I need a driverless pallet stacker for a rental firm that sends trucks to warehouses for peak seasons. Different sites, strangers around it, loaded on and off vans every few weeks, so it gets knocked about. It picks up 1,200 × 1,000 cages and pallets with open bottoms from their long side (openings 100 mm high, centre block up to 160 mm wide) and sets them on rack beams up to 1.4 m. Rated load is 1,400 kg at a 600 mm load centre. A full lift should take no more than 15 seconds, laden travel should be at least 1.2 m/s, and it should last an eight-hour shift on one charge.

It has to go through 2.5 m doors, stay under 1.1 m wide so the load sets the aisle and not the truck, and be no longer than 1.8 m with its forks. The vans' tail lifts take 800 kg. Floors are indoor concrete with short 5% ramps. It must charge itself at the docks the firm already has, which press against the truck's side with contacts centred 362 mm above the floor. The depot also moves batteries between trucks, and nobody there should have to rewire anything to do it. People walk around it, so it will be assessed to ISO 3691-4.

We're planning on 300 a year at a build cost of about €18,000 each. Our own people build steel machinery: they're good at welding and machining, but there's no money for large moulding tools and there are no spare hands for fitting parts by eye.

# The design

**What the load does to the truck**

1,400 kg is 13.7 kN, 600 mm ahead of the fork heels. A counterbalanced truck fails on mass. The forks take 1,000 of the 1,800 mm, so even with the front axle at the heels and all the truck's mass at its far end, balance alone needs 1,400 × 0.6 / 0.8 = 1,050 kg. The tail lift allows 800. Legs outside a 1,200 mm load break the 1.1 m width. So the legs go under the load, which the open bottoms allow.

The load wheels stand 648 mm ahead of the heels, so the load's centre lies 48 mm inside the wheelbase of 877. They carry 829/877 of the payload, 13.0 kN, and about 14 kN with the truck's share.

**Legs inside forks, 85 mm high**

Everything under the load must fit below a 100 mm opening. The forks are inverted channels, 180 wide and 55 deep, over legs of 110 × 45 solid S355 bar. Lowered, their tops are at 85 mm, and the gap between them is 200 mm. A single roller per leg would carry 7 kN and couldn't be larger than about 80 mm, so each leg has two 80 × 54 polyurethane rollers on a rocker, at 3.5 kN each. They stand up into windows in the fork tops.

At the end of its gusset a leg bends with 7.0 kN × 715 mm = 5.0 kN m, which is 135 MPa in the bar. A fork carries 6.9 kN × 600 mm = 4.1 kN m at the heel. With 6 mm sheet and two 12 mm ribs that is about 167 MPa at the ribs' lower edges; doublers there bring it to about 112.

**Reaching a 1.4 m beam under a 2.5 m door**

A pallet on that beam needs the fork tops at 1.5 m plus clearance, so they go to 1,600. A fixed mast of 2,000 mm does this. A telescopic one would add two more channels and their rollers for height that the doors don't ask for, so cost decides for one stage.

A cylinder pushing the carriage directly would need 1.5 m of stroke and stand about 3 m tall when extended. Two 35 mm cylinders therefore lift a crosshead with two sheaves, and leaf chains double the travel. The payload alone takes 2 × 13.7 kN / (1,924 mm² × 0.93) = 153 bar; with the carriage it is about 166, and relief is at 200. The 5 mm barrel wall then sees about 81 MPa. Each chain pulls 7.4 kN against a strength of 44.

The load hangs 669 mm ahead of the chains. Guide rollers 323 apart take 13.7 × 669 / 323 / 2 = 14.2 kN each, and each 120 × 55 channel bends at about 50 MPa. At 115 mm/s the cylinders need 6.6 L/min, which a 3 mL pump gives at 2,200 rpm.

**One wheel that drives and steers**

Two driven wheels would steer by speed difference but need two motors, gearboxes and brakes. One drive unit under a slewing ring, screwed together from a bought gearbox, motor, brake and wheel, is cheaper.

Laden, the truck weighs 2,080 kg. Rolling at 2% takes 408 N × 0.115 m = 47 N m of the 90 rated. A 5% ramp raises that to 164, inside the 270 peak, and asks a friction of 0.26 of a wheel that carries 5.4 kN on the level, or about 0.3 once the slope has shifted weight to the load rollers. The motor's 3,000 rpm through 24:1 gives 1.5 m/s. The brake's 12 N m make 2.5 kN at the floor, or 1.2 m/s² laden, if the wheel grips with 0.46 of its level load. Body first, braking presses it down; forks first it lightens it, so the longer stop there has to be worked out for the scanners and the bumper's sides.

Turning the wheel on the spot takes under 90 N m (0.6 × 5.9 kN × 25 mm). The servo's 1.27 N m through 35:1 and 6.15:1 gives 273 before losses and about 240 after.

**Castors that steady without lifting the drive wheel**

Rigid castors beside the drive wheel would unload it in every dip. Separate soft castors would let the body lean. Both castors therefore sit on one frame that swings about a cross axis: soft up and down, at 24 N/mm for the pair, and stiff in roll. A 3 mm dip puts 72 N more on the castors and takes about 80 N off the drive wheel, which stands nearer the load axle. Nuts set the spring preload, and bump bolts end the upward travel.

**How each family is made**

At 300 a year, laser-cut plates that locate each other in a welding jig suit the shop. Chassis, legs and mast are one weldment, mostly of S355, and so are carriage and forks. Welding distorts plate, so the slewing ring's seat is faced afterwards through the wheel well, and its dowel holes are reamed in one jig with the gearbox's. That sets the gear backlash without fitting by eye. The guide rollers' thrust heads still have to be shimmed to each welded mast. Two gauges, made along with the welding jigs, measure for this: one, bowed to pass the plates welded in there, is run up between the channels and finds their narrowest gap, and the other spans the carriage's thrust heads. The difference, less 0.3 mm of play on each side, is what the shims fill, and a table names them, so that nobody fits them by eye.

Pins, axles and cylinder parts are turned; the rods are ground and chromed. The large cover and the deck are vacuum-formed ABS, because injection tools of that size break the budget. The sides have draft so that the cover leaves its tool. Only the small screen housing and the tyres are moulded.

**Power, cables and hoses**

A 24 V, 180 Ah lithium pack stands on a tray over the drive motor and slides out sideways behind the wired controls. The charging plate sits on the side at 362 mm, and a changeover contactor keeps it dead away from the dock.

Motor cables hang in a free loop over the steering axis for ±90°. The carriage's two cables run in an energy chain over an idler on the crosshead, bending at 59 mm against a least radius of 48. Hoses bend at 110 against 100.

**Seeing people**

A front floor scanner, two side scanners on the head, a lidar and cameras watch the path; a bumper strip and two stop buttons back them up. The safety controller opens the contactor and also takes the enable from all three drives.

**Building and servicing it**

Weld, machine and paint the chassis. Fit the rollers and castor frame, raise the drive unit from below, then add steering, hydraulics and cylinders. Shim the carriage's thrust heads by the gauges, lower it into the open mast, fit the crosshead, hang the chains and close the top. Controls, battery, head, deck and covers follow. For a battery change, skirt, cover, near door and stop come off, the straps are slackened and five plugs are pulled from below.

**Check against the brief**

The model below doesn't yet have the fork-side scanners, the deeper bumper or the speed limit that falls with the steering angle; it still allows 0.3 m/s in tight turns. All three hold up its release.

- Load, 1,400 kg at 600 mm: static strength met by calculation, 135 MPa in the legs, where S355 this thick yields at 335. Weld fatigue at gussets and fork heels has to be worked out, and so has sideways tipping of a raised load over rollers only 380 mm apart; a load and stability test with raised forks is due.
- Beam at 1.4 m: met, forks reach 1,600. Full lift: 13.2 s against 15 by calculation, but without the pump's leakage; its speed at 166 bar has to be checked for that.
- Laden speed: met, 1.5 m/s against 1.2, at rated motor speed. Forks first or with forks raised it is held to 0.3 m/s at most. In turns the limit is to fall with the steering angle: full speed up to nearly 4°, 0.2 m/s at 30° and 0.1 on the spot.
- Eight hours: to be tested. It allows 22 A on average, and one full laden lift uses 170 A × 13 s = 0.6 Ah.
- Size: met, 1,584 long before the bumper's front grows, 980 wide, 2,185 high. Mass: about 680 kg expected, to be confirmed on the scales.
- Pallet openings: met, 85 mm under 100 and a 200 mm gap for a 160 mm block.
- 5% ramps: met on peak torque, so short ones only. The bumper is 355 mm ahead of the drive wheel and needs 18 of its 30 mm clearance; each 20 mm of added depth takes 1 more, so the deeper one must be checked here too, on a worn tyre.
- Docks: height met, 362 mm. The contacts lie 72 mm inside the bumper's edge, so whether the docks reach in over it is to be tested. Battery change without rewiring: met, though the covers make it slow.
- ISO 3691-4: missed as the truck stands, on the fork side, at the bumper and in turns; the assessment has to wait for all three. Forks first there is no safety scanner, only two sensors at the fork tips, the pallet camera, which a load covers, and the 0.3 m/s limit. Safety scanners must watch that side too and stop the truck for a person; where they can see past a 1,200 mm load has to be worked out, and they add cost. If there is no such place, people must be fenced off wherever it carries loads forks first.
- €18,000: not costed; quotes and shop hours must settle it before release. One mast stage, one drive unit and formed covers serve it.
- Knocks and vans: not shown. There are 20 mm sills, 4 mm kick plates and two M12 lashing bolts, but lashing forces and blows to the head and covers have to be worked out.

Weak spots:
- A 10 mm step under the laden rollers needs about 6 kN from standstill, and the drive gives 2.3. The firm must be asked whether its sites have such steps; they would need ramps.
- The bumper has 30 mm of soft depth, but stopping laden from 0.3 m/s takes 37, and down a 5% ramp 0.3² / (2 × 0.71) = 63, both without the brake's delay. It misses its need, so the scanners must act first. Its front must become deeper; 216 mm of length are free. The delay has to be measured for that, and a taller section worked out with its seat, below the floor scanner's view, because a strip 15 mm high would fold at such a depth. Deeper sides would leave the charging contacts further in, so tight turns, which swing the sides outward, must be slower instead: at 0.1 m/s sideways on the drive wheel the sides swing at 0.12, and on the spot they need 6 mm to stop, or 10 on a ramp. In wider turns the truck is faster and takes longer to stop: at 0.3 m/s and 19° the sides need 0.12 × 0.3 / (2 × 1.2) = 15, or 25 on a ramp. The brake's delay must fit into the other 5, or the limit falls further. Still faster turns, which are made only body first, can need more than the 30, so there the floor scanner must act first.
- The forks are too short for a Euro pallet taken lengthwise, which the brief doesn't ask for.
- The empty truck begins to lean at about 1 m/s² sideways, an estimate to be tested. In every turn the safety controller must therefore allow the drive wheel only 0.1 m/s sideways. At the empty truck's 1.67 m/s that makes 0.1 × 1.67 / 0.877 = 0.19 m/s², and 0.68 with a 5% ramp taken crossways. The computer may turn the wheel further only once the truck has slowed; if it doesn't wait, the safety controller must stop truck and steering, and the test must cover such a stop too. If the truck leans sooner than estimated, the limit falls. The price is 14 s for a right-angle turn on the spot.
- Spring nuts and bump bolts must be reset as the drive tyre wears.

design.py (build123d, millimetres) builds the pieces and their assembly, and ends with product, the parts list, where each made piece names the folder of its shop programs. Its other words: bodies: what moves as one, the first standing still; joins: how the copies of a body hold; joints: a tree, each at 0 in the pose drawn; stops: copies that meet at the end of a range; couples: gears, screws, belts and cables; rolls: how it runs on the floor; springs: their two ends; cables: drawn only; order: each copy with the way it comes from, and how far; show: about six seconds of the product at work; along: threaded on before the wire is fixed; carries: the load of its use; yearly: how many are made in a year; spec: the ratings, loads, sizes and flows of such a product; drives: what moves each axis; tools: tool points with their payload; unit: two parts of one bought reducer or screw. Part 1 of 6:

FILE: design.py
"""Slim autonomous stacker, 1400 kg at 600 mm. x runs from the body to the fork tips and is 0 on the steering axis."""
import math
from functools import cache

from build123d import *


def sin(degrees):
    return math.sin(math.radians(degrees))


def cos(degrees):
    return math.cos(math.radians(degrees))


def tan(degrees):
    return math.tan(math.radians(degrees))


def ring(radius, angles, z=0, x=0):
    return [(x + radius * cos(a), radius * sin(a), z) for a in angles]


def grid(across, along, z=0):
    return [(i * across / 2, j * along / 2, z) for i in SIDES for j in SIDES]


def pair(across, z=0):
    return [(i * across / 2, 0, z) for i in SIDES]


SIDES = (-1, 1)
UP, DOWN, FORE, AFT, NEAR, FAR = (0, 0, 1), (0, 0, -1), (-1, 0, 0), (1, 0, 0), (0, -1, 0), (0, 1, 0)
PITCH = {3: 0.5, 4: 0.7, 5: 0.8, 6: 1, 8: 1.25, 10: 1.5, 12: 1.75, 16: 2}
CLEARANCE = {3: 3.4, 4: 4.5, 5: 5.5, 6: 6.6, 8: 9, 10: 11, 12: 13.5, 16: 17.5}
FIT_UP = 0.2  # play between plates that are slotted together for welding, and beside what goes between welded lugs until its nut draws them in

# Axes
WHEELBASE, TRACK = 877, 380  # the forks span 560 and reach right under an open-bottomed ISO 6780 1200 x 1000 cage or pallet, entered on its long side
WHEEL_D, WHEEL_W, RIM_D = 230, 75, 180
AXLE_Z, LEG_Y = WHEEL_D / 2, TRACK / 2
STEER_RANGE = 90
HEEL_X = WHEELBASE - 648
FORK_LOW, FORK_Z, FORK_HIGH = 85, 565, 1600  # top of the forks: lowered, as drawn, raised
FORK_STOP, RAM_SPARE = FORK_HIGH + 10, 2  # the upper stop; oil under the pistons when the carriage is on its buffers
RAM_OUT, RAM_STROKE = (FORK_Z - FORK_LOW) / 2, (FORK_STOP - FORK_LOW) / 2
PAYLOAD_KG, LOAD_CENTRE = 1400, 600

# Skin: in plan a wide front arc, a short facet, a corner and a drafted flank
HALF_W, NOSE_X, SEAM_X, SEAM_GAP = 400, -297, -95, 1
FRONT_R, FRONT_ANGLE, CORNER_R, DRAFT = 1200, 13, 130, 3  # the flanks' draft frees the cover from its tool
FACET = (HALF_W - FRONT_R * sin(FRONT_ANGLE) - CORNER_R * (cos(DRAFT) - sin(FRONT_ANGLE))
         - tan(DRAFT) * (SEAM_X - NOSE_X - FRONT_R * (1 - cos(FRONT_ANGLE)) - CORNER_R * (cos(FRONT_ANGLE) - sin(DRAFT)))
         ) / (cos(FRONT_ANGLE) - tan(DRAFT) * sin(FRONT_ANGLE))
FRONT_ARC, CORNER_ARC = FRONT_R * math.radians(FRONT_ANGLE), CORNER_R * math.radians(90 - DRAFT - FRONT_ANGLE)
FLANK_S = FRONT_ARC + FACET + CORNER_ARC  # distances _S run round the plan from the nose
FACET_SCREW_S, FLANK_SCREW_S = FRONT_ARC + FACET / 2, FLANK_S + 24
COVER_T, COVER_Z, DECK_Z, DECK_SLOPE = 4, 325, 1190, 15
SHOULDER, SHOULDER_DROP, SHOULDER_DIP, SHOULDER_BLEND = 10, 50, 34, 36
SCOOP, SCOOP_HALF, SCOOP_Z, SCOOP_R, SCOOP_BLEND, SCOOP_TOP = 16, 265, 490, 80, 60, 1090
COVER_LEVELS, COVER_GRIP, COVER_HOLE, SKIRT_HOLE = range(310, 1271, 16), COVER_T + 0.2, 9, 7
SKIRT_T, SKIRT_NOTCH_W, SKIRT_NOTCH_Z = 2, 280, 142
SLIT_S, SLIT_Z, SLIT_H = 266, 93, 24
KICK_T, KICK_S, KICK_SPLAY = 4, FRONT_ARC + 8, 8
COVER_LUG_Z, SKIRT_LUG_Z, PANEL_LUG_Z = (640, 860, 1080), (160, 270), 1135
LUG_T, LUG_Y, TAB_T, TAB_W, TAB_DROP = 12, 355, 8, 22, 24

# Chassis
GROUND_CLEAR, BASE_T = 30, 15
BASE_Z = GROUND_CLEAR + BASE_T
BUMPER_X, BUMPER_Y, BUMPER_R, BUMPER_CORNER, BUMPER_END = -355, 490, 1800, 180, -20
BUMPER_W, BUMPER_H, BUMPER_SOFT = 40, BASE_T, 30  # all of the soft depth lies ahead of the steel, and none hangs under the base plate
RAIL_BACK, RAIL_WALL, RAIL_LIP, RAIL_FOOT, RAIL_SCREW_Z = 2.5, 1.5, 3.5, 2.3, BASE_T / 2  # the safety edge's C-rail, and the foot that clips into it
BUMPER_GROOVE, BUMPER_GROOVE_W, BUMPER_GROOVE_DROP, BUMPER_EDGE_R = 2, 3, 6, 4
BASE_END, BASE_Y = 170, 425
SILL_X, SILL_L, SILL_H, SILL_T, SILL_BOLT = -40, 205, 90, 20, (188, 55)
LEG_W, LEG_H, LEG_JOINT, LEG_NOSE, LEG_BEVEL, WELD_BEVEL = 110, 45, -125, 117, 22, 8
LEG_Z = GROUND_CLEAR + LEG_H
LEG_ROOT, LEG_FLARE, LEG_FLARE_R = 90, 26, 150
WINDOW_L, WINDOW_W, WINDOW_R = 194, 77, 11
SIDE_T, BULKHEAD_T, CHEEK_T = 6, 8, 10
INNER_Y, TUNNEL_X, TUNNEL_Y = HALF_W - SIDE_T, 140, 155
DRIVE_Z, DRIVE_T, DRIVE_NOSE = 345, 15, -205
DRIVE_TOP = DRIVE_Z + DRIVE_T
SLEW_SEAT_D, SLEW_SEAT_DEPTH = 200, 2  # faced after welding
SLEW_SEAT_Z = DRIVE_Z + SLEW_SEAT_DEPTH
WHEEL_WELL, CASTOR_WELL = 280, 200
ARCH_Y, ARCH_Z = 110, 630
GUARD_T, GUARD_DEPTH, GUARD_FLANGE = 2, 60, 36
GUARD_SCREWS = [(side * (ARCH_Y + 23), z) for side in SIDES for z in (400, 590)]

# Mast: rolled channel, 90 between the flanges
MAST_X, MAST_D, MAST_FLANGE, MAST_WALL, MAST_Y, MAST_TOP = 31, 120, 55, 15, 360, 2000
MAST_END, MAST_MID, BULKHEAD_X = MAST_X + MAST_D, MAST_X + MAST_D / 2, MAST_X - BULKHEAD_T
CROWN_T, CROWN_X, CROWN_INSET = 10, -30, 9
CROWN_Z = MAST_TOP - CROWN_T
CROWN_SCREWS = [(MAST_MID + x, y) for x, y, _ in grid(MAST_D - 2 * CROWN_INSET, 2 * (MAST_Y - CROWN_INSET))]
TIE_H, TIE_T, TIE_Z = 80, 12, (1780, 1940)
DUCT, DUCT_WALL, DUCT_Y, DUCT_TOP, DUCT_CABLE_X = 40, 2, -337, 1690, 6
GRAB_D, GRAB_X, GRAB_END, GRAB_TOP, GRAB_R, GRAB_HOLE = 16, -50, 22, 1435, 35, 18.5
GRAB_Y, GRAB_Z = DUCT_Y + (DUCT + GRAB_D) / 2, DECK_Z + 6
POST_W, POST_Z, POST_TOP = 100, 1160, 1815
BUFFER_X, BUFFER_D, BUFFER_H, BUFFER_STUD = 127, 25, 15, 10
SHOE_W, SHOE_H, SHOE_WINDOW, SHOE_WINDOW_Z = MAST_D - 12, 260, (50, 80), 190
SHIELD_Y, SHIELD_Z, SHIELD_TOP, SHIELD_R = 315, 1232, TIE_Z[0] - TIE_H / 2 - 2, 10  # the clear mast guard
SHIELD_TAB_L, SHIELD_TAB_HOLE = 26, 14
SHIELD_SCREWS = grid(2 * (MAST_Y - MAST_FLANGE - SHIELD_TAB_HOLE), 340)

# Load rollers and castors, whose wheels all run on 6204 bearings
BEARING, SEAT_GRIP, BUSH_GRIP = (20, 47, 14), 0.02, 0.05  # N6 seats for the outer rings of sealed C3 bearings; wrapped bushes come oversize for H7 holes
TYRE_KEY_W, TYRE_KEY_DEPTH = 16, 1.5
ROLLER_D, ROLLER_W, TREAD, TANDEM, PIVOT_RISE, ROCK = 80, 54, 8, 52, 12, 4
PIVOT_Z, PIVOT_D = ROLLER_D / 2 + PIVOT_RISE, BEARING[0] - 0.05
SPACER_T, SPACER_D, ROCKER_T, ROCKER_BUSH_D, AXLE_END_D = 3, 27, 8, 23, 18
ROCKER_Y = ROLLER_W / 2 + SPACER_T
SET_SCREW_Y, PIN_GROOVE_D, PIN_GROOVE_W = (LEG_W + WINDOW_W) / 4, 17, 6.6
CASTOR_X, CASTOR_Y, CASTOR_D, CASTOR_W, TRAIL = -160, 269, 115, 55, 32
CASTOR_FORK_T, CASTOR_CROWN_T, CASTOR_FORK_Z, CASTOR_GAP = 5, 10, 130, ROCKER_Y + FIT_UP
CARRIER_Z, CARRIER_L, CARRIER_W, CARRIER_H, CARRIER_BORE, CARRIER_SEAT = 150, 70, 60, 85, 45, 80
SWIVEL_TOP, SWIVEL_BEARING, KINGPIN_SHOULDER, KINGPIN_SPACER = CARRIER_Z + CARRIER_SEAT, (25, 52, 15), 31, 5  # two 6205, their ball rows 65 apart
PIN_HEAD_H, PIN_COLLAR, PIN_FLATS = 8, 7, 2  # head of axles and sheave pins: its height, and how much wider than the pin it is, round and across its flats
STUD_L = 24  # M16 end of pistons, axles, kingpins and sheave pins; a shoulder under a nut stays short, so that the nut clamps
KINGPIN_L, CASTOR_AXLE_L = SWIVEL_TOP + KINGPIN_SPACER - CASTOR_FORK_Z - 1, 2 * (CASTOR_GAP + CASTOR_FORK_T) - 1.5

# Castor frame: both castors swing as one about a cross axis, softly in heave and stiffly in roll
SWING_Z, SWING_DROP, SWING_RISE = 90, 5, 6  # in degrees: the wheels follow the floor 11 down and 13 up
ARM_T, ARM_BOSS_R, ARM_TOE_X, ARM_KNEE_Z, ARM_MARGIN = CASTOR_FORK_T, 18, (-62, -40), 80, 6
BEAM, BEAM_WALL, BEAM_L = 40, 4, 2 * (CASTOR_Y - ARM_MARGIN) + CARRIER_W
BEAM_X, BEAM_Z = CASTOR_X - (CARRIER_L + BEAM) / 2, CARRIER_Z + CARRIER_SEAT / 2
PLAIN_BEARING, PLAIN_BALL_D, PLAIN_OUTER_W, PLAIN_SHOULDER, PLAIN_SPACER_D = (20, 35, 16), 29, 12, 31, 25  # ISO 12240-1 GE 20
PIVOT_BLOCK, PIVOT_SCREW_SPAN, PIVOT_TAP = (50, 80, 20), 54, (10, 19)
CASTOR_SPRING = dict(wire=7, outer=50, active_coils=9, free_length=160, fitted_length=130)  # 34 N/mm and 1030 N, which put 690 N on a castor
SPRING_X, SPRING_Z, SPRING_SEAT_T, SPRING_RECESS, SPRING_DRAIN = -75, 127, 12, 3, 20
SPRING_TOP, SPRING_CAP_T, SPRING_SPIGOT, SPRING_BOLT_L = SPRING_Z + CASTOR_SPRING["fitted_length"], 8, 10, 120
BUMP_X, BUMP_Y, BUMP_BOLT_L, BUMP_TIP_R, NUT_H, LOCK_NUT_H = -189, 180, 140, 7.4, 14.8, 8  # M16 bolts and nuts
BUMP_Z = SWING_Z + (BEAM_Z + BEAM / 2 - SWING_Z) / cos(SWING_RISE) + (BUMP_TIP_R - BUMP_X) * tan(SWING_RISE)

# Drive and steering
MODULE, RING_TEETH, PINION_TEETH, BACKLASH, PLANETARY_RATIO = 2, 123, 20, 0.15, 35
HELICAL_RATIO, BEVEL_RATIO, LAY_Y, HELICAL_Z, HELICAL_W, CROWN_WHEEL_R = 4, 6, 70, 250, 22, 60
PINION_X = -MODULE * (RING_TEETH + PINION_TEETH) / 2
FLANGE_Z, FLANGE_T, RING_H = 300, 12, 30
SLEW_BORE, SLEW_RACE, SLEW_INNER_R, SLEW_OUTER_R = 150, 196, 86, 109.5
SLEW_INNER_ANGLES, SLEW_OUTER_ANGLES = [22.5 + 45 * k for k in range(8)], (0, 30, 150, 180, 210, 270, 330)
DOWEL_D, DOWEL_L, RING_DOWELS, CASE_DOWELS, SPIGOT_H = 8, 24, ring(SLEW_INNER_R, (90, 270)), ring(SLEW_OUTER_R, [240]), 3
STOP_ANGLES = [90 + side * (STEER_RANGE + 11) for side in SIDES]
PINION_Z, PINION_W, PINION_BORE, KEY_W, KEY_L, KEYWAY_TO = 302, 32, 16, 5, 28, 10.3
HUB_Y, RIM_WEB, WHEEL_SCREWS = -18, 10, ring(36, range(18, 360, 72))
MOTOR_H, MOTOR_FOOT, MOTOR_SCREWS = 230, 10, ring(66.5, range(45, 360, 90))
BRAKE_H, BRAKE_PLUG_X, BRAKE_SCREWS, ENCODER_H, ENCODER_SCREWS = 44, -46, ring(50, (0, 120, 240)), 30, ring(36, (90, 270))
BRAKE_Z = FLANGE_Z + MOTOR_H
ENCODER_Z = BRAKE_Z + BRAKE_H
ENCODER_PLUGS = pair(16, ENCODER_H)
TERMINAL_Z, TERMINAL_R, LAY_BEARING_Z = 490, 92, (186, 232)
REDUCER_H, REDUCER_PILOT, REDUCER_SCREWS, SERVO_H, SERVO_SCREWS = 92, 50, grid(72, 72), 135, grid(49.5, 49.5)
REDUCER_DOWELS, SERVO_Z, SERVO_PLUGS = ring(35, (90, 270)), DRIVE_TOP + REDUCER_H, ring(16, (270, 90, 180), SERVO_H)
PLATE_DOWELS = RING_DOWELS + [(PINION_X + x, y, z) for x, y, z in REDUCER_DOWELS]

# Lift cylinders, 35 bore and 28 rod
RAM_X, RAM_Y, BORE, BARREL_D, BARREL_L, ROD_D, ROD_L = 105, 210, 35, 45, 807, 28, 850
ROD_GROUND_D = ROD_D - 0.06  # f7 once it is chromed, for an ISO 3547 wrapped bush
ROD_TAPS = {-1: (16, 28), 1: (12, 25)}
MOUTH_D, MOUTH_L = 38, 5  # 17 degree lead-in for the piston seal
CAP_D, FOOT_H, FOOT_SPIGOT, FOOT_PILOT, PORT_Z, PORT_FLAT, PORT_FLAT_W = 58, 49, 6, 20, 22, 26, 28
PORT_D, PORT_PITCH, PORT_DRILL, PORT_DEPTH = 16.66, 1.337, 15.25, 14  # G3/8
BURST_REACH, TEE_REACH, NIPPLE_L = 24, 28, 32
COLLAR_H, COLLAR_SOCKET, GLAND_SEAT, GLAND_THREAD, GLAND_PITCH, GLAND_HEAD = 61, 10, 42, 45, 1.5, 22
PISTON_H, PISTON_HOLES, VENT_D, VENT_RISE, VENT_NECK = 36.5, ring(10, (90, 270)), 4.2, 3.5, 36
BARREL_Z = LEG_Z + FOOT_H
COLLAR_Z = BARREL_Z + BARREL_L - COLLAR_SOCKET
GLAND_Z, GLAND_NOSE = COLLAR_Z + COLLAR_H, COLLAR_H - COLLAR_SOCKET
PISTON_Z = BARREL_Z + FOOT_SPIGOT + RAM_SPARE + RAM_OUT
ROD_Z = PISTON_Z + PISTON_H
ROD_SEAL, WIPER, PISTON_SEAL, GLAND_RING = (36, -26, -21), (36, 13, 18), (27, 17, 22), (37.2, -40, -36)  # grooves, the seals' to ISO 5597: diameter, from, to
ROD_BUSH_D, ROD_BUSH_L, OIL_WAY, SPANNER_HOLE, SPANNER_HOLES = 32, 25, 9, (4.5, 6), ring(23.5, (90, 270), GLAND_HEAD)
BRACKET_Z, BRACKET_T, BRACKET_Y, CLAMP_SPAN, CLAMP_EAR = 800, 20, 262, 76, 14

# Crosshead, sheaves on 6305 bearings, BL444 leaf chains
CROSS_Z, CROSS_L, CROSS_W, CROSS_T = ROD_Z + ROD_L, 510, 60, 20
SHEAVE_BEARING = (25, 62, 17)
CHAIN_R, CHAIN_H, CHAIN_PITCH, CHAIN_PIN, LEAF_T, END_LINKS = 55, 12, 12.7, 5.08, 2.1, 5
CHAIN_LINKS = 101  # odd, so that both ends are inner links
SHEAVE_D, SHEAVE_W, SHEAVE_TREAD, SHEAVE_RISE, SHEAVE_SPACER, SHEAVE_LUG_T = 114, 40, 24, 76, 5, 10
SHEAVE_Z, SHEAVE_GAP = CROSS_Z + CROSS_T + SHEAVE_RISE, SHEAVE_BEARING[2] + SHEAVE_SPACER + FIT_UP
SHEAVE_PIN_L, SHEAVES_Y = 2 * (SHEAVE_GAP + SHEAVE_LUG_T) - 1.5, (-RAM_Y, RAM_Y)
DEAD_X, LIVE_X = RAM_X - CHAIN_R, RAM_X + CHAIN_R
ANCHOR_D, ANCHOR_STUD, ANCHOR_HEAD, ANCHOR_EYE, ANCHOR_SLOT, ANCHOR_SLOT_DEPTH = 24, 68, 30, 23.5, 4.5, 14
ANCHOR_BORE, SPLIT_PIN_Z = 5.15, ANCHOR_D + 1.5

# Energy chain: up a trough from the bulkhead, over a roller on the crosshead, and down beside the leaf chains to the carriage
TRUNK_Y, TRUNK_W, TRUNK_H, TRUNK_WALL, TRUNK_FOOT, TRUNK_END_L, TRUNK_SCREWS = 90, 26, 20, 3, 4, 44, pair(38)
TRUNK_Z, TRUNK_RISE, TRUNK_EAR_W, GRIP_X, GRIP_HOLE, TWIN_SPAN = 890, 200, 56, 54, 19, 8
TROUGH_W, TROUGH_H, TROUGH_WALL, TROUGH_Z, TROUGH_TOP = 50, 25, 3, 920, 1920
IDLER_W, IDLER_FLANGE, IDLER_PLAY, IDLER_LUG_W, IDLER_LUG_T = 39.4, 8, 1, 40, 15
IDLER_SCREW = dict(d=12, length=40, size=10, thread=16, head=18, height=8, key=6)  # ISO 7379

# Carriage and forks; heights count from the top of the forks
FORK_L, FORK_W, FORK_H, FORK_T, FORK_BEND_R, FORK_TAPER, FORK_TIP_W = 1000, 180, 55, 6, 14, 130, 76
FORK_RAMP, HEEL_BEVEL = 60, 5
RIB_T, RIB_Y, RIB_SLOT_X = 12, 58, 830
DOUBLER_L, DOUBLER_H, DOUBLER_TAPER = 350, 24, 150
NOSE_T, NOSE_H, NOSE_SETBACK = 4, 36, 12
NOSE_L, NOSE_W = FORK_TAPER - NOSE_SETBACK - NOSE_T / 2, FORK_TIP_W - NOSE_T
NOSE_ANGLE = math.degrees(math.atan((FORK_W - NOSE_W) / 2 / NOSE_L))
RIB_L = FORK_L - NOSE_SETBACK - (RIB_Y + RIB_T + NOSE_T / cos(NOSE_ANGLE) - NOSE_W / 2) / tan(NOSE_ANGLE)
BLOCK_L, BLOCK_T, BLOCK_Y = 2 * (RIB_Y - FIT_UP), 20, [LEG_Y + side * 94 for side in SIDES]
CONDUIT_D, CONDUIT_WALL, CONDUIT_L, PLUG_WELD_W = 13, 1.5, 820, 10
FACE_T, FACE_Y, FACE_TOP, FACE_TOP_Y, BOX_TOP, BOX_D, BACK_T, RIM_T = 10, 400, 445, 270, 185, 34, 8, 5
FACE_X = HEEL_X - FACE_T
BACK_X = FACE_X - BOX_D - BACK_T
LOOP_X, LOOP_R = (MAST_X + BACK_X) / 2, (BACK_X - MAST_X - TRUNK_H) / 2 - TRUNK_FOOT  # the energy chain's bend
GUIDE_ROLLER_D, GUIDE_ROLLER_W, GUIDE_ROLLER_H, GUIDE_ROLLER_Z, STUB_D, STUB_L, STUB_COLLAR = 88.4, 30, 44, (9, 332), 45, 26, 10.5
STUB_SEATS = [(MAST_MID + 0.75 * side, z) for side, z in zip(SIDES, GUIDE_ROLLER_Z)]  # toward the loaded flanges, so that the forks hang level
ROLLER_PLATE_T, THRUST_HEAD_T, SIDE_PLAY = 20, 2.9, 0.3  # the rollers' thrust heads are shimmed to suit the welded mast
ROLLER_PLATE_Y = MAST_Y - MAST_WALL - SIDE_PLAY - GUIDE_ROLLER_H - ROLLER_PLATE_T
FIXTURE_HOLES = [(MAST_MID, GUIDE_ROLLER_Z[0] + 60), (MAST_MID, GUIDE_ROLLER_Z[1] - 60)]  # hold the roller plate for boring
CHAIN_LUG_Z, CHAIN_LUG_T, TENON_W, TENON_L = 100, 20, 56, 16
FLAP_Z, FLAP_W, FLAP_H, FLAP_T, FLAP_TRAVEL, FLAP_SPAN, FLAP_SENSOR_Y = 10, 160, 110, 12, 8, 130, -34
FLAP_GUIDE_L, FLAP_THREAD, FLAP_BUSH_D, FLAP_BUSH_L = HEEL_X - BACK_X + FLAP_TRAVEL, 11, 10, 8
FLAP_SCREW = dict(d=8, length=FLAP_GUIDE_L, size=6, thread=FLAP_THREAD, head=13, height=5.5, key=4)  # ISO 7379
FLAP_SPRING = dict(wire=1.5, outer=17, active_coils=10, free_length=62, fitted_length=BOX_D + FACE_T + FLAP_TRAVEL)
PALLET_CAMERA_Z, PALLET_CAMERA_PLUG, FORK_HUB_Y, FORK_HUB_Z, HUB_T, BARREL_SENSOR_L = 260, (0, -35, 22), 66, 110, 18, 36
WIRE_X, WIRE_Y, WIRE_Z = BACK_X - 10, -90, 150

# Battery, hydraulic pack and electrical plate
BATTERY, BATTERY_Y, RUNNER_W, RUNNER_H, RUNNER_SPAN = (186, 530, 350), -79, 10, 10, 166
TRAY_Z, TRAY_T, TRAY_RIM, TRAY_HOLE = 734, 6, 36, 30
BATTERY_X, BATTERY_Z, BATTERY_TOP = BULKHEAD_X - BATTERY[0] / 2, TRAY_Z + RUNNER_H, TRAY_Z + RUNNER_H + BATTERY[2]
BATTERY_PLUGS, BATTERY_PLUG_L = {"plus": (-62, -230), "charge": (62, -150), "dock": (20, -127), "minus": (-35, -30), "data": (-50, 10)}, 6
BATTERY_EYES, BATTERY_HANDLE, BATTERY_HANDLE_Z = [(0, side * 215) for side in SIDES], (130, 70, 10), 200
STRAP_Y, STRAP_T, STRAP_W, STRAP_SCREW = (-230, 45), 4, 40, 24
PACK_X, PACK_Y, PACK_Z, PACK_SCREWS, PACK_PORT = -72, 275, 610, ((225, 625), (295, 625)), (250, 650)
PACK_BLOCK_H, PACK_MOTOR_H, TANK_SCREWS, TIE_BOLTS = 60, 235, grid(100, 110), ring(46, (90, 270))
VALVE_PLUG, PUMP_STUDS = (-80, -20, PACK_BLOCK_H), [(30, side * 22, PACK_MOTOR_H) for side in SIDES]
GAUGE_PORT, GAUGE_D, GAUGE_PITCH, GAUGE_DEPTH, GAUGE_L = (-28, -65, 30), 13.16, 1.337, 12, 50  # G1/4
PANEL_X, PANEL_T, PANEL_Y, PANEL_Z, PANEL_TOP, PANEL_SCREW_Y, PANEL_EAR = -178, 6, 378, 520, 1080, 367, 26
PLUG_H, PLUG_L, MODULE_FOOT = 18, 12, 4
MODULES = {  # y, z, width, height, depth, plugs above, plugs below
    "Traction controller": (-170, 590, 180, 120, 60, 7, 6),
    "Pump controller": (170, 590, 180, 120, 60, 7, 2),
    "Main fuse": (-304, 820, 64, 80, 36, 1, 4),
    "Contactor": (-198, 820, 56, 80, 66, 2, 2),
    "Converter": (-95, 820, 100, 80, 38, 4, 2),
    "Steering drive": (50, 820, 110, 80, 38, 2, 6),
    "Computer": (-216, 1010, 210, 110, 58, 3, 4),
    "Safety controller": (22, 1010, 208, 110, 68, 9, 13),
    "Radio": (200, 1010, 90, 110, 32, 4, 2),
    "Inertial sensor": (296, 980, 44, 50, 28, 0, 1),
    "Power relay": (-325, 575, 75, 80, 32, 5, 1),
    "Charge contactor": (-210, 505, 90, 90, 70, 4, 1),
}
PANEL_MODULES = [name for name in MODULES if name != "Charge contactor"]  # that one hangs on the bulkhead
BOARD, BOARD_Y, BOARD_Z, BOARD_STAND, BOARD_HOLES = (130, 84, 1.6), 220, 820, 10, grid(120, 74)
BOARD_PLUGS = {"supply": (46, 33), "bus": (29, 33), "head": (0, 33), "start": (-40, 33), "horn": (-40, -33)}
PANEL_SLOTS = ((-180, 700, 300, 44), (60, 700, 130, 44), (260, 720, 140, 70))  # y, z, width, height
SERVICE_WINDOW = (315, 632, 70, 76)  # reaches the oil filler and the relief valve

# Side strips
CHARGE_X, CHARGE_Z, CHARGE_PLATE, CHARGE_SCREWS, CHARGE_SEAT = -32, 362, (184, 145, 16), grid(76, 34), 7
CONTACT, CONTACT_Z, CONTACT_SCREWS, CHARGE_GLAND = (170, 36), 46, pair(150), (45, 16)
STRIP_X, ISOLATOR_Z, SOCKET_X, SOCKET_Z, SPEAKER_Z, FITTING_SCREWS, FITTING_D, FITTING_L = -30, 558, -8, 690, 950, pair(56), 38, 20
CHARGE_LAMP, SERVICE_SOCKET = (-68, 698), (-50, 616)
DOOR_Z, DOOR_TOP, DOOR_X, DOOR_SCREW_SPAN, DOOR_SCREW_Z = TRAY_Z + SEAM_GAP, 1115, -40, 76, (745, 1106)
BATTEN, BATTEN_EDGE, BATTERY_STOP, BATTERY_STOP_SCREWS = (110, 30, 8), 8, (110, 50, 30), [(side * 20, -6) for side in SIDES]
VENT_L, VENT_W, INLETS_Z, OUTLETS_Z = 70, 7, range(430, 551, 20), range(1000, 1081, 20)

# Deck: u runs up the slope from the cover's seam
DECK_FRAME = Pos(SEAM_X, 0, DECK_Z) * Rot(0, -DECK_SLOPE, 0)
DECK_PLATE_T, DECK_NOSE, DECK_R, DECK_CORNER, DECK_END = 6, -201, 1160, 135, 40
DECK_PILLAR, DECK_T, DECK_MARGIN, DECK_DRAFT, DECK_EDGE_R = 25, 3.7, 7, 22, 10  # 4.5 sheet thins to this wall
DECK_H = DECK_PILLAR + DECK_T - SEAM_GAP
DECK_TOP = DECK_FRAME * Pos(0, 0, DECK_PLATE_T + SEAM_GAP + DECK_H)
DECK_SCREWS = [(u, side * v) for u, v in ((-120, 292), (0, 300)) for side in SIDES]
EYE_U, EYE_W, EYE_H, EYE_T, EYE_HOLE = 82, 60, 76, 10, 34
PANEL_HOLE, NECK_D, NECK_L = 22.3, 22, 30  # IEC 60947-5-1 holes for 22 mm buttons and lamps
STOP_BUTTONS, PUSH_BUTTONS, KEY_SWITCH = [(-55, -325), (-55, 325)], [(-128, -180), (-120, -225)], (-122, 200)
ANTENNAS, MODE_SWITCH = [(-15, -200), (-15, 200)], (-75, -200)
POD_U, POD_W, POD_L, POD_R, POD_HEEL, POD_TOP, POD_LEAN, POD_WALL, POD_DRAFT, FASCIA_T = -163, 280, 212, 24, 62, 39, 33, 3, 2, 3
POD_SCREWS, POD_CABLE, POD_CABLE_D = [(44 + u, v) for u, v, _ in grid(32, 190)], (48, 0), 20
DECK_HOLES = [*STOP_BUTTONS, *PUSH_BUTTONS, *ANTENNAS, KEY_SWITCH, MODE_SWITCH, (POD_U + POD_CABLE[0], 0)]
SCREEN, SCREEN_BODY, SCREEN_UP, SCREEN_SCREWS = (254, 172, 4), (228, 146, 26), 112, grid(240, 158)
POD_BOSSES, POD_PILOT = [(x, SCREEN_UP + y, 0) for x, y, _ in SCREEN_SCREWS], (2.3, 11)
POD_FACE = Plane((0, 0, 0), NEAR, (-cos(POD_LEAN), 0, sin(POD_LEAN))).location
SCREEN_FRAME = POD_FACE * Pos(0, SCREEN_UP, 0)

# Sensor head
YOKE_T, YOKE_X, YOKE_END, YOKE_BEVEL, YOKE_Z, YOKE_TOP = 4, -125, 75, 40, 1680, 1942
YOKE_SCREW_X, YOKE_SCREW_Z = 58, (1705, 1860, 1917)
YOKE_HOLE_X, YOKE_HOLE_Z, YOKE_HOLE_D = -55, 1900, 20  # kept clear of the bend
HEAD_T, HEAD_X, HEAD_Y, HEAD_Z, HEAD_TOP = 3, -240, 92, 1748, 1958
LID_T, LID_X, LID_END, LEVEL_GAP, LEVEL_STUDS = 6, -288, -108, 8, ((-276, 0), (-140, -66), (-140, 66))
LIDAR_X, LIDAR_Z, LIDAR_SCREWS, LIDAR_NECK, LIDAR_WINDOW = -215, HEAD_TOP + 2 * LID_T + LEVEL_GAP, grid(60, 60), 108, 76
CAP_T, CAP_W, CAP_STEM, CAP_TOP, CAP_SCREWS = 5, 150, 44, 2185, ((-118, -13), (-118, 13))
GREEN_LAMP_Z, BLUE_LAMP_Y, SPOT_L = 1805, 48, 40
HEAD_PITCH, SCANNER_ROLL = 30, 65  # camera and spots look down at the path; each side scanner hangs a slanting curtain beside the body
SEAT_T, SEAT_FOOT, SEAT_SCREW_DROP = 4, 26, 17
LAMP_SEAT, CAMERA_SEAT = (1774, 160, 36), (1884, 110, 25)  # height of the bend, width, and from the bend to the holes
CAMERA_SCREWS, DOME_Z, SIDE_SCANNER_Y, SIDE_SCANNER_Z, SMALL_SCREWS = pair(90), 1714, 250, 1885, pair(36)
HEAD_HUB_Y, HEAD_HUB_Z, HUB_SCREWS = 170, 1790, pair(134)
SCANNER_X, SCANNER_SCREWS = -268, ring(62, (90, 270))
HOOD_T, HOOD_X, HOOD_BACK, HOOD_W, HOOD_TOP, HOOD_SCREWS = 4, -322, -200, 250, 140, ((-178, -90), (-178, 90))
WING_X, WING_Y, HOOD_ACCESS = -250, 131, 11
WIRE_BOX_PLUG, WIRE_NOZZLE, LIMIT_PLUG = (-40, 46, -42), (50, 0, -92), (-37, 0, -10)
WIRE_BOX_X, LIMIT_X, LIMIT_Y = WIRE_X - WIRE_NOZZLE[0], 100, ROLLER_PLATE_Y - 24


# ---------------------------------------------------------------- sketches and features that many pieces share

def place(at, way=UP, x=None):
    return Plane(origin=at, x_dir=x, z_dir=way).location


def sideways(y, x=0, z=0):
    """For a plate drawn in x and z, whose thickness runs from y toward the near side."""
    return place((x, y, z), NEAR, AFT)


def crossways(x, y=0, z=0):
    """For a plate drawn in y and z, whose thickness runs aft from x."""
    return place((x, y, z), AFT, FAR)


def forward(x, y=0, z=0):
    return place((x, y, z), FORE, NEAR)


def path(corners):
    """Lines through corners (u, v); a third number rounds the corner, or chamfers it if negative."""
    at = Vector(corners[0][:2])
    for before, corner, after in zip(corners, corners[1:], corners[2:]):
        tip, r = Vector(corner[:2]), corner[2] if len(corner) > 2 else 0
        back, on = (Vector(before[:2]) - tip).normalized(), (Vector(after[:2]) - tip).normalized()
        half = back.get_angle(on) / 2
        setback = r / tan(half) if r > 0 else -r
        Line(at, tip + back * setback)
        at = tip + on * setback
        if r > 0:
            ThreePointArc(tip + back * setback, tip + (back + on).normalized() * (r / sin(half) - r), at)
        elif r < 0:
            Line(tip + back * setback, at)
    Line(at, corners[-1][:2])


def outline(corners, plane=Plane.XY):
    start = tuple((a + b) / 2 for a, b in zip(corners[0][:2], corners[-1][:2]))
    with BuildSketch(plane) as sketch:
        with BuildLine():
            path([start, *corners, start])
        make_face()
    return sketch.sketch


def both_u(half):
    return [*half, *[(-u, *rest) for u, *rest in half[::-1]]]


def both_v(half):
    return [*half, *[(u, -v, *rest) for u, v, *rest in half[::-1]]]


def turned(corners):
    """Half section about Z through corners (diameter, z) or (diameter, z, chamfer)."""
    return outline([(d / 2, z, -sum(chamfer)) for d, z, *chamfer in corners], Plane.XZ)


def groove(land, seat):
    d, start, end = seat
    return [(land, start), (d, start), (d, end), (land, end)]


def stud_end(z):
    """An M16 end with its relief, above a shoulder at z."""
    return [(13, z), (13, z + 4), (16, z + 4), (16, z + STUD_L, 1.5), (0, z + STUD_L)]


def bent(line, t, r, plane=Plane.XY):
    """Section of bent sheet: one face follows line, the metal lies to its left, r is the inside radius."""
    points = [Vector(p) for p in line]
    lefts = [Vector(0, 0, 1).cross(b - a).normalized() for a, b in zip(points, points[1:])]
    face, other = [], []
    for p, a, b in zip(points, [lefts[0], *lefts], [*lefts, lefts[-1]]):
        turn, q = a.cross(b).Z, p + (a + b) * (t / (1 + a.dot(b)))
        radii = (0, 0) if abs(turn) < 1e-9 else (r + t, r) if turn > 0 else (r, r + t)
        face.append((p.X, p.Y, radii[0]))
        other.append((q.X, q.Y, radii[1]))
    return outline(face + other[::-1], plane)


def bow(nose, half, front_r, corner_r, tail, inset=0, plane=Plane.XY):
    """Plan with an arched front and round corners; tail lists the far side's corners behind them."""
    angle = math.degrees(math.asin((half - corner_r) / (front_r - corner_r)))
    corner_x = nose + front_r - (front_r - corner_r) * cos(angle)
    with BuildSketch(plane) as sketch:
        with BuildLine():
            CenterArc((nose + front_r, 0), front_r - inset, 180 - angle, 2 * angle)
            CenterArc((corner_x, half - corner_r), corner_r - inset, 90, 90 - angle)
            CenterArc((corner_x, corner_r - half), corner_r - inset, 180 + angle, 90 - angle)
            path(both_v([(corner_x, half - inset), *tail]))
        make_face()
    return sketch.sketch


def gear(teeth):
    """Involute spur teeth of 20 degrees, the first on +X."""
    pitch_r = MODULE * teeth / 2
    base_r, root_r, tip_r = pitch_r * cos(20), pitch_r - 1.25 * MODULE, pitch_r + MODULE

    def flank(r, tooth, side):
        involute = [math.tan(a) - a for a in (math.radians(20), math.acos(min(base_r / r, 1)))]
        half = (math.pi * MODULE / 2 - BACKLASH) / (2 * pitch_r) + involute[0] - involute[1]
        return ring(r, [360 * tooth / teeth + side * math.degrees(half)])[0]

    start, edges = max(base_r, root_r), []
    for k in range(teeth):
        for side in SIDES:
            edges.append(Edge.make_three_point_arc(*[flank(r, k, side) for r in (start, pitch_r, tip_r)]))
            if start > root_r:
                edges.append(Edge.make_line(flank(root_r, k, side), flank(start, k, side)))
        edges += [Edge.make_line(flank(tip_r, k, -1), flank(tip_r, k, 1)), Edge.make_line(flank(root_r, k, 1), flank(root_r, k + 1, -1))]
    with BuildSketch() as sketch:
        make_face(edges)
    return sketch.sketch


def spots(points, way):
    return Locations(*[p if isinstance(p, Location) else place(p, way, AFT if way in (UP, DOWN) else None) for p in points])


def pegs(points, d, length, way=UP, mode=Mode.ADD):
    with spots(points, way):
        Cylinder(d / 2, length, align=(Align.CENTER, Align.CENTER, Align.MIN), mode=mode)


def holes(points, d, depth, way=UP):
    pegs(points, d, depth, way, Mode.SUBTRACT)


def drilled(points, d, depth, way):
    """Blind holes that end in the drill's point."""
    with BuildPart() as drill:
        revolve(turned([(0, 0), (d, 0), (d, depth), (0, depth + d / 2 / tan(59))]), Axis.Z)
    with spots(points, way):
        add(drill.part, mode=Mode.SUBTRACT)


def tapped(points, size, depth, way):
    """Blind threads, drilled three pitches deeper."""
    drilled(points, round(size - PITCH[size] + 0.01, 1), depth + 3 * PITCH[size], way)
    holes(points, size, depth, way)


def pads(points, length, width, height, r=0, mode=Mode.ADD):
    """Blocks that stand on the points, with upright edges of radius r."""
    with BuildPart() as pad:
        extrude(outline(both_v([(length / 2, width / 2, r), (-length / 2, width / 2, r)])), height)
    with spots(points, UP):
        add(pad.part, mode=mode)


def windows(points, length, width, depth, r=0):
    pads(points, length, width, depth, r, Mode.SUBTRACT)


def hexagon(flats, z=0):
    return outline([p[:2] for p in ring(flats / 2 / cos(30), range(0, 360, 60))], Plane.XY.offset(z))


def flatted(d, z):
    """Section of a shaft end with a driving flat."""
    with BuildSketch(Plane.XY.offset(z)) as sketch:
        Circle(d / 2)
        with Locations((d - 1.5, 0)):
            Rectangle(d, d, mode=Mode.SUBTRACT)
    return sketch.sketch


def axis(z=0):
    return [(0, 0, z)]


def top_edges(builder):
    return builder.faces().sort_by(Axis.Z)[-1].outer_wire().edges()


def plan(s, inset=0, z=0):
    """The point s round the body's plan from the nose, moved inward by inset."""
    x, y, angle, left = NOSE_X, 0, 0, abs(s)
    for length, r in ((FRONT_ARC, FRONT_R), (FACET, 0), (CORNER_ARC, CORNER_R), (math.inf, 0)):
        run = min(left, length)
        end = angle + (math.degrees(run / r) if r else 0)
        x += r * (cos(angle) - cos(end)) if r else run * sin(angle)
        y += r * (sin(end) - sin(angle)) if r else run * cos(angle)
        angle, left = end, left - run
    return x + inset * cos(angle), math.copysign(y - inset * sin(angle), s), z


def on_skin(s, z, inset=0, outward=1):
    return place(plan(s, inset, z), (Vector(plan(s)) - Vector(plan(s, 1))) * outward)


def deck_height(x):
    return DECK_Z + (x - SEAM_X) * tan(DECK_SLOPE)


def bumper_screws(inset, outward=1):
    front = [place((BUMPER_X + BUMPER_R - (BUMPER_R - inset) * cos(a), (BUMPER_R - inset) * sin(a), RAIL_SCREW_Z),
                   (-outward * cos(a), outward * sin(a), 0)) for a in (-10, -4, 4, 10)]
    return front + [place((BUMPER_END - 50, side * (BUMPER_Y - inset), RAIL_SCREW_Z), (0, side * outward, 0)) for side in SIDES]


def bumper_strip(front, back, margin, mode=Mode.ADD):
    """A strip along the bumper between two depths, which stays margin short of its top and bottom."""
    with BuildSketch(Plane.XY.offset(BASE_T - margin)) as strip:
        add(bow(BUMPER_X, BUMPER_Y, BUMPER_R, BUMPER_CORNER, [(BUMPER_END, BUMPER_Y - front)], front))
        add(bow(BUMPER_X, BUMPER_Y, BUMPER_R, BUMPER_CORNER, [(0, BUMPER_Y - back)], back), mode=Mode.SUBTRACT)
    extrude(strip.sketch, BUMPER_H - 2 * margin, DOWN, mode=mode)


def module_screws(name):
    _, _, width, height, *_ = MODULES[name]
    return grid(width + 12, height - 20) if width > 150 else pair(width + 12)


def module_plugs(name, edge):
    """Roots of the plugs on a module's upper (1) or lower (-1) edge, counted from the near side."""
    _, _, width, height, _, above, below = MODULES[name]
    count = above if edge > 0 else below
    return [(width / 2 - width * (k + 0.5) / count, edge * height / 2, PLUG_H) for k in range(count)]


def hub_ports(edge):
    return [(x, edge * 25, HUB_T / 2) for x in range(-48, 49, 16)]


def bracket_frame(seat):
    """The bend of a pitched bracket, on its front face."""
    return Pos(HEAD_X - SEAT_T, 0, seat[0])


def on_seat(seat, y=0):
    return Rot(0, -HEAD_PITCH, 0) * forward(0, y, seat[2])


def side_scanner_frame(side):
    return forward(YOKE_X, side * SIDE_SCANNER_Y, SIDE_SCANNER_Z) * Rot(0, 0, side * SCANNER_ROLL)


TAB_INSET = SHOULDER + COVER_T
TAB_TOP = deck_height(plan(FACET_SCREW_S, TAB_INSET)[0])
COVER_SCREWS = [(side * s, z, seat - COVER_GRIP) for side in SIDES
                for s, z, seat in [(FACET_SCREW_S, TAB_TOP - TAB_DROP, TAB_INSET), *[(FLANK_SCREW_S, z, COVER_T) for z in COVER_LUG_Z]]]
SKIRT_SCREWS = [(side * FLANK_SCREW_S, z, COVER_T - SKIRT_T) for side in SIDES for z in SKIRT_LUG_Z]
PANEL_SCREWS = [(side * PANEL_SCREW_Y, z) for side in SIDES for z in (COVER_LUG_Z[0], PANEL_LUG_Z)]
MODULE_SCREWS, CONTACTOR_SCREWS = ([(MODULES[name][0] - u, MODULES[name][1] + v) for name in names for u, v, _ in module_screws(name)]
                                   for names in (PANEL_MODULES, ["Charge contactor"]))
DOOR_SCREWS = [(DOOR_X + x, z) for z in DOOR_SCREW_Z for x, _, _ in pair(DOOR_SCREW_SPAN)]
BOARD_SCREWS = [(BOARD_Y - u, BOARD_Z + v) for u, v, _ in BOARD_HOLES]
SPRING_BOLTS, BUMP_BOLTS = [(SPRING_X, side * CASTOR_Y) for side in SIDES], [(BUMP_X, side * BUMP_Y) for side in SIDES]
PIVOT_SCREWS = [(side * CASTOR_Y, SWING_Z + end * PIVOT_SCREW_SPAN / 2) for side in SIDES for end in SIDES]
GREASE_Z = FORK_STOP + GUIDE_ROLLER_Z[1]
CLAMP_SCREWS_Y = [side * RAM_Y + end * CLAMP_SPAN / 2 for side in SIDES for end in SIDES]
BUFFERS = [(BUFFER_X, side * (ROLLER_PLATE_Y + ROLLER_PLATE_T / 2)) for side in SIDES]
RIBS_Y = [side * LEG_Y + end * (RIB_Y + RIB_T / 2) for side in SIDES for end in SIDES]
DOUBLERS_Y = [side * LEG_Y + end * (RIB_Y + 1.5 * RIB_T) for side in SIDES for end in SIDES]
SEAT_SCREWS = [(y, seat[0] - SEAT_SCREW_DROP) for seat in (LAMP_SEAT, CAMERA_SEAT) for y, _, _ in SMALL_SCREWS]
TIP_CABLE_Y, TIP_Z = LEG_Y - RIB_Y - RIB_T - CONDUIT_D / 2, -FORK_T - NOSE_H / 2
CABLE_HOLE_D, SHELF_HOLE, BULKHEAD_HOLES = 30, (-160, 105), ((TRUNK_Y, PANEL_SLOTS[1][1]), (0, POST_Z - 32))
LEAD_HOLE_D, HOOD_HOLES, DUCT_HOLE = 22, ((0, 26), (SHELF_HOLE[1] - 3, 26)), ((DUCT_CABLE_X - SEAM_X) / cos(DECK_SLOPE), DUCT_Y)
CLIP_T, CLIP_REACH, MOTOR_CLIP, LEAD_CLIP, MOTOR_CLIP_D, LEAD_CLIP_D = 1, 16, (-100, 676), (-50, 700), 17, 10


# ---------------------------------------------------------------- covers

def relief(s, z):
    """How far the cover lies inside the plan: a shoulder under the deck that dips at the corners, and a scoop in the front."""
    def ease(t):
        t = min(max(t, 0), 1)
        return t * t * (3 - 2 * t)

    s = abs(s)
    start = deck_height(plan(s)[0]) - SHOULDER_DROP - SHOULDER_DIP * ease((s - FRONT_ARC + 72) / 60)
    shoulder = SHOULDER * ease((z - start) / SHOULDER_BLEND) * ease((FLANK_S - s) / 80)
    from_floor = math.hypot(max(s - SCOOP_HALF + SCOOP_R, 0), max(SCOOP_Z + SCOOP_R - z, 0))
    return shoulder + SCOOP * ease((SCOOP_R - from_floor) / SCOOP_BLEND) * ease((SCOOP_TOP - z) / (SCOOP_TOP - SCOOP_Z))


@cache
def cover_body(wall):
    """The cover's outside as a solid, or with wall the room inside it. The sections tilt more and more toward the deck."""
    sections = []
    for level in COVER_LEVELS:
        tilt = tan(DECK_SLOPE) * min(max((level - SCOOP_Z - SCOOP_R) / (SCOOP_TOP - SCOOP_Z - SCOOP_R), 0), 1)
        points = []
        for s in range(-540, 541, 20):
            z = level + tilt * (plan(s)[0] - SEAM_X)
            lean = math.hypot(1, relief(s + 0.5, z) - relief(s - 0.5, z), relief(s, z + 0.5) - relief(s, z - 0.5))
            x, y, _ = plan(s, relief(s, z) + wall * lean)
            points.append(Vector(x, y, level + tilt * (x - SEAM_X)))
        sections.append(Face(Wire([Edge.make_spline(points, parameters=list(range(len(points)))), Edge.make_line(points[-1], points[0])])))
    with BuildPart() as body:
        loft(sections)
    return body.part


def make_cover():
    back, front = SEAM_X - SEAM_GAP, NOSE_X - 10
    with BuildPart() as cover:
        extrude(outline([(front, COVER_Z), (back, COVER_Z), (back, deck_height(back) - SEAM_GAP), (front, deck_height(front) - SEAM_GAP)], Plane.XZ),
                HALF_W + 10, both=True)
        add(cover_body(0), mode=Mode.INTERSECT)
        add(cover_body(COVER_T), mode=Mode.SUBTRACT)
        holes([on_skin(s, z, inset - 2, -1) for s, z, inset in COVER_SCREWS], COVER_HOLE, COVER_T + 4)
    return cover.part


def make_skirt():
    end = FLANK_S + (SEAM_X - SEAM_GAP - plan(FLANK_S)[0]) / cos(DRAFT)
    marks = [-end, -FLANK_S, -FRONT_ARC - FACET, -FRONT_ARC, FRONT_ARC, FRONT_ARC + FACET, FLANK_S, end]
    with BuildPart() as skirt:
        with BuildSketch(Plane.XY.offset(BASE_Z + SEAM_GAP)):
            with BuildLine():
                for inset in (COVER_T - SKIRT_T, COVER_T):
                    for a, b in zip(marks[::2], marks[1::2]):
                        Line(plan(a, inset), plan(b, inset))
                    for a, b in zip(marks[1::2], marks[2::2]):
                        ThreePointArc(plan(a, inset), plan((a + b) / 2, inset), plan(b, inset))
                for s in (-end, end):
                    Line(plan(s, COVER_T - SKIRT_T), plan(s, COVER_T))
            make_face()
        extrude(amount=COVER_Z - BASE_Z - 2 * SEAM_GAP)
        notch = [plan(SKIRT_NOTCH_W / 2, inset)[:2] for inset in (-30, 30)]
        extrude(outline(both_v(notch)), SKIRT_NOTCH_Z, mode=Mode.SUBTRACT)  # the scanner looks out here
        slit = [plan(SLIT_S, inset)[:2] for inset in (-60, 30)]
        extrude(outline(both_v(slit), Plane.XY.offset(SLIT_Z)), SLIT_H, mode=Mode.SUBTRACT)  # and sideways here, a full half turn in all
        holes([on_skin(s, z, 0, -1) for s, z, _ in SKIRT_SCREWS], SKIRT_HOLE, 2 * COVER_T)
    return skirt.part

def make_kick_plate():
    """Wraps a corner of the skirt and splays out to the sill's end; z counts from its middle."""
    corner = FRONT_ARC + FACET
    leave = corner + CORNER_R * math.radians(90 - KICK_SPLAY - FRONT_ANGLE)
    inside, outside = COVER_T - SKIRT_T, COVER_T - SKIRT_T - KICK_T
    run = SILL_X - SEAM_GAP - plan(leave, inside)[0]
    ends = [Vector(plan(leave, inset)) + (run, run * tan(KICK_SPLAY)) for inset in (inside, outside)]
    with BuildPart() as plate:
        with BuildSketch():
            with BuildLine():
                for inset, end in zip((inside, outside), ends):
                    Line(plan(KICK_S, inset), plan(corner, inset))
                    ThreePointArc(plan(corner, inset), plan((corner + leave) / 2, inset), plan(leave, inset))
                    Line(plan(leave, inset), end)
                Line(plan(KICK_S, inside), plan(KICK_S, outside))
                Line(*ends)
            make_face()
        extrude(amount=(SILL_H - SEAM_GAP) / 2, both=True)
    return plate.part


def deck_body(wall):
    inset = DECK_MARGIN + wall / cos(DECK_DRAFT)
    with BuildPart() as body:
        extrude(bow(DECK_NOSE, HALF_W, DECK_R, DECK_CORNER, [(DECK_END - inset, HALF_W - inset, 42 - inset)], inset), DECK_H - wall, taper=DECK_DRAFT)
        fillet(top_edges(body), DECK_EDGE_R - wall)
    return body.part


def make_deck():
    with BuildPart() as deck:
        add(deck_body(0))
        add(deck_body(DECK_T), mode=Mode.SUBTRACT)
        holes(DECK_HOLES, PANEL_HOLE, DECK_H)
        holes(DECK_SCREWS, CLEARANCE[5], DECK_H)
        holes([(POD_U + u, v) for u, v in POD_SCREWS], CLEARANCE[4], DECK_H)
    return deck.part


def pod_body(wall):
    """The wedge behind the fascia, which lies on z = 0; with wall, the room inside it."""
    def floor(z):
        return (FASCIA_T - z) * tan(POD_LEAN) + wall / cos(POD_LEAN), z

    with BuildPart() as body:
        extrude(outline(both_u([(POD_W / 2 - wall, -10), (POD_W / 2 - wall, POD_L - wall, POD_R - wall)])), POD_HEEL + 5, DOWN, taper=POD_DRAFT)
        extrude(outline([floor(1), floor(wall - POD_HEEL), (POD_L + 1, wall - POD_TOP), (POD_L + 1, 1)], Plane.YZ), POD_W, both=True, mode=Mode.INTERSECT)
        fillet(body.faces().sort_by(Axis.Z)[0].edges(), 8 - wall)
    return body.part


def on_pod_floor(points):
    return [Pos(0, 0, FASCIA_T) * POD_FACE.inverse() * Pos(*p) for p in points]


def make_screen_pod(as_moulded=False):
    with BuildPart() as pod:
        with spots(POD_BOSSES, DOWN):
            Cone(3.2, 3.8, POD_HEEL, align=(Align.CENTER, Align.CENTER, Align.MIN))
        add(pod_body(POD_WALL / 2), mode=Mode.INTERSECT)
        add(pod_body(0) - pod_body(POD_WALL))
        if not as_moulded:
            drilled(POD_BOSSES, *POD_PILOT, DOWN)
            holes(on_pod_floor(POD_SCREWS), CLEARANCE[4], POD_WALL)
            holes(on_pod_floor([POD_CABLE]), POD_CABLE_D, POD_WALL)
    return pod.part


def make_screen_fascia():
    with BuildPart() as fascia:
        extrude(outline(both_u([(POD_W / 2, 2.5, 1), (POD_W / 2, POD_L, POD_R)])), FASCIA_T)
        windows([(0, SCREEN_UP)], SCREEN_BODY[0] + 1, SCREEN_BODY[1] + 1, FASCIA_T, 3)
        holes(POD_BOSSES, CLEARANCE[3], FASCIA_T)
    return fascia.part


def make_scanner_hood():
    with BuildPart() as hood:
        height = HOOD_TOP - BASE_Z - HOOD_T
        extrude(bent([(HOOD_X, height), (HOOD_BACK, height), (HOOD_BACK, 0), (HOOD_BACK + 36, 0)], HOOD_T, HOOD_T, Plane.XZ), HOOD_W / 2, both=True)
        pads([(HOOD_X + 150, 0)], 300, HOOD_W, HOOD_TOP, 25, Mode.INTERSECT)
        wings = bent(both_v([(WING_X, WING_Y), (HOOD_BACK, WING_Y)]), HOOD_T, HOOD_T, Plane.XY.offset(2 * HOOD_T + 1))
        extrude(wings, height - 3 * HOOD_T - 2)  # they keep hands from the wheels
        holes(HOOD_SCREWS, CLEARANCE[6], HOOD_T)
        holes([(SCANNER_X + x, y, height) for x, y, _ in SCANNER_SCREWS], HOOD_ACCESS, HOOD_T)  # a driver reaches the scanner's screws
        holes([(HOOD_BACK, y, z) for y, z in HOOD_HOLES], LEAD_HOLE_D, HOOD_T, AFT)
    return hood.part


def make_motor_guard():
    height, half = ARCH_Z - DRIVE_TOP, ARCH_Y + GUARD_T
    with BuildPart() as guard:
        extrude(bent([(0, half + GUARD_FLANGE), (0, ARCH_Y), (GUARD_DEPTH, ARCH_Y), (GUARD_DEPTH, -ARCH_Y), (0, -ARCH_Y), (0, -half - GUARD_FLANGE)],
                     GUARD_T, GUARD_T), height)
        extrude(bent([(3, height + 6), (GUARD_DEPTH, height + 6), (GUARD_DEPTH, height - 6)], GUARD_T, GUARD_T, Plane.XZ), ARCH_Y - 5, both=True)
        holes([(0, y, z - DRIVE_TOP - SEAM_GAP) for y, z in GUARD_SCREWS], 7, GUARD_T, AFT)
        windows([crossways(GUARD_DEPTH, y, z) for y in (-45, 45) for z in range(70, 211, 20)], 70, 6, GUARD_T, 2)  # vents
    return guard.part


# ---------------------------------------------------------------- chassis and mast, one weldment

def make_base_plate():
    """It curves away from each leg well inside the gusset, so that no weld ends on the leg's tension edge where it bends most."""
    half, edge = BUMPER_Y - BUMPER_W, LEG_Y + LEG_W / 2 + FIT_UP
    tail = [(BUMPER_END, half), (BUMPER_END + half - BASE_Y, BASE_Y, 20), (BASE_END, BASE_Y, 10),
            (BASE_END, edge + LEG_FLARE, 10), (LEG_ROOT, edge, LEG_FLARE_R), (MAST_X, edge)]
    with BuildPart() as plate:
        extrude(bow(BUMPER_X, BUMPER_Y, BUMPER_R, BUMPER_CORNER, tail, BUMPER_W), BASE_T)
        holes(axis(), WHEEL_WELL, BASE_T)
        holes([(CASTOR_X, side * CASTOR_Y) for side in SIDES], CASTOR_WELL, BASE_T)
        holes([(SCANNER_X + x, y) for x, y, _ in SCANNER_SCREWS], 5, BASE_T)
        holes(HOOD_SCREWS, 6, BASE_T)
        holes(BUFFERS, 8, BASE_T)
        tapped(bumper_screws(BUMPER_W, -1), 4, 11, None)
    return plate.part


def make_leg():
    """x counts from the load axle."""
    with BuildPart() as leg:
        extrude(outline(both_v([(MAST_X - WHEELBASE, LEG_W / 2), (LEG_JOINT, LEG_W / 2)])), LEG_H)
        holes([(RAM_X - WHEELBASE, RAM_Y - LEG_Y)], FOOT_PILOT, LEG_H)  # socket for the cylinder, and the near leg lies the other way up
    return leg.part


def make_roller_housing():
    with BuildPart() as housing:
        extrude(outline(both_v([(LEG_JOINT, LEG_W / 2), (LEG_NOSE, LEG_W / 2, LEG_BEVEL)])), LEG_H)
        chamfer(housing.faces().sort_by(Axis.X)[0].edges().filter_by(Axis.Y), WELD_BEVEL)  # filled by the welds to the leg
        windows(axis(), WINDOW_L, WINDOW_W, LEG_H, WINDOW_R)
        holes([(0, -LEG_W / 2, PIVOT_Z - GROUND_CLEAR)], BEARING[0], LEG_W, FAR)
        holes([(0, SET_SCREW_Y, LEG_H)], 6, LEG_Z - PIVOT_Z, DOWN)
    return housing.part


def make_tunnel_cheek():
    with BuildPart() as cheek:
        extrude(outline([(-110, BASE_Z), (MAST_X, BASE_Z), (MAST_X, LEG_Z), (TUNNEL_X, LEG_Z), (TUNNEL_X, DRIVE_Z),
                         (DRIVE_NOSE + 15, DRIVE_Z), (DRIVE_NOSE + 15, DRIVE_Z - 30)]), CHEEK_T)
        holes([(-55, 215)], 100, CHEEK_T)
    return cheek.part


def make_tunnel_back():
    between, half = LEG_Y - LEG_W / 2 - FIT_UP, TUNNEL_Y - FIT_UP
    with BuildPart() as back:
        extrude(outline(both_u([(between, BASE_Z), (between, LEG_Z), (half, LEG_Z), (half, DRIVE_TOP, 5)])), BULKHEAD_T)
        holes([(0, FLANGE_Z + RING_H / 2)], 11, BULKHEAD_T)  # the ring's teeth are greased through it
    return back.part
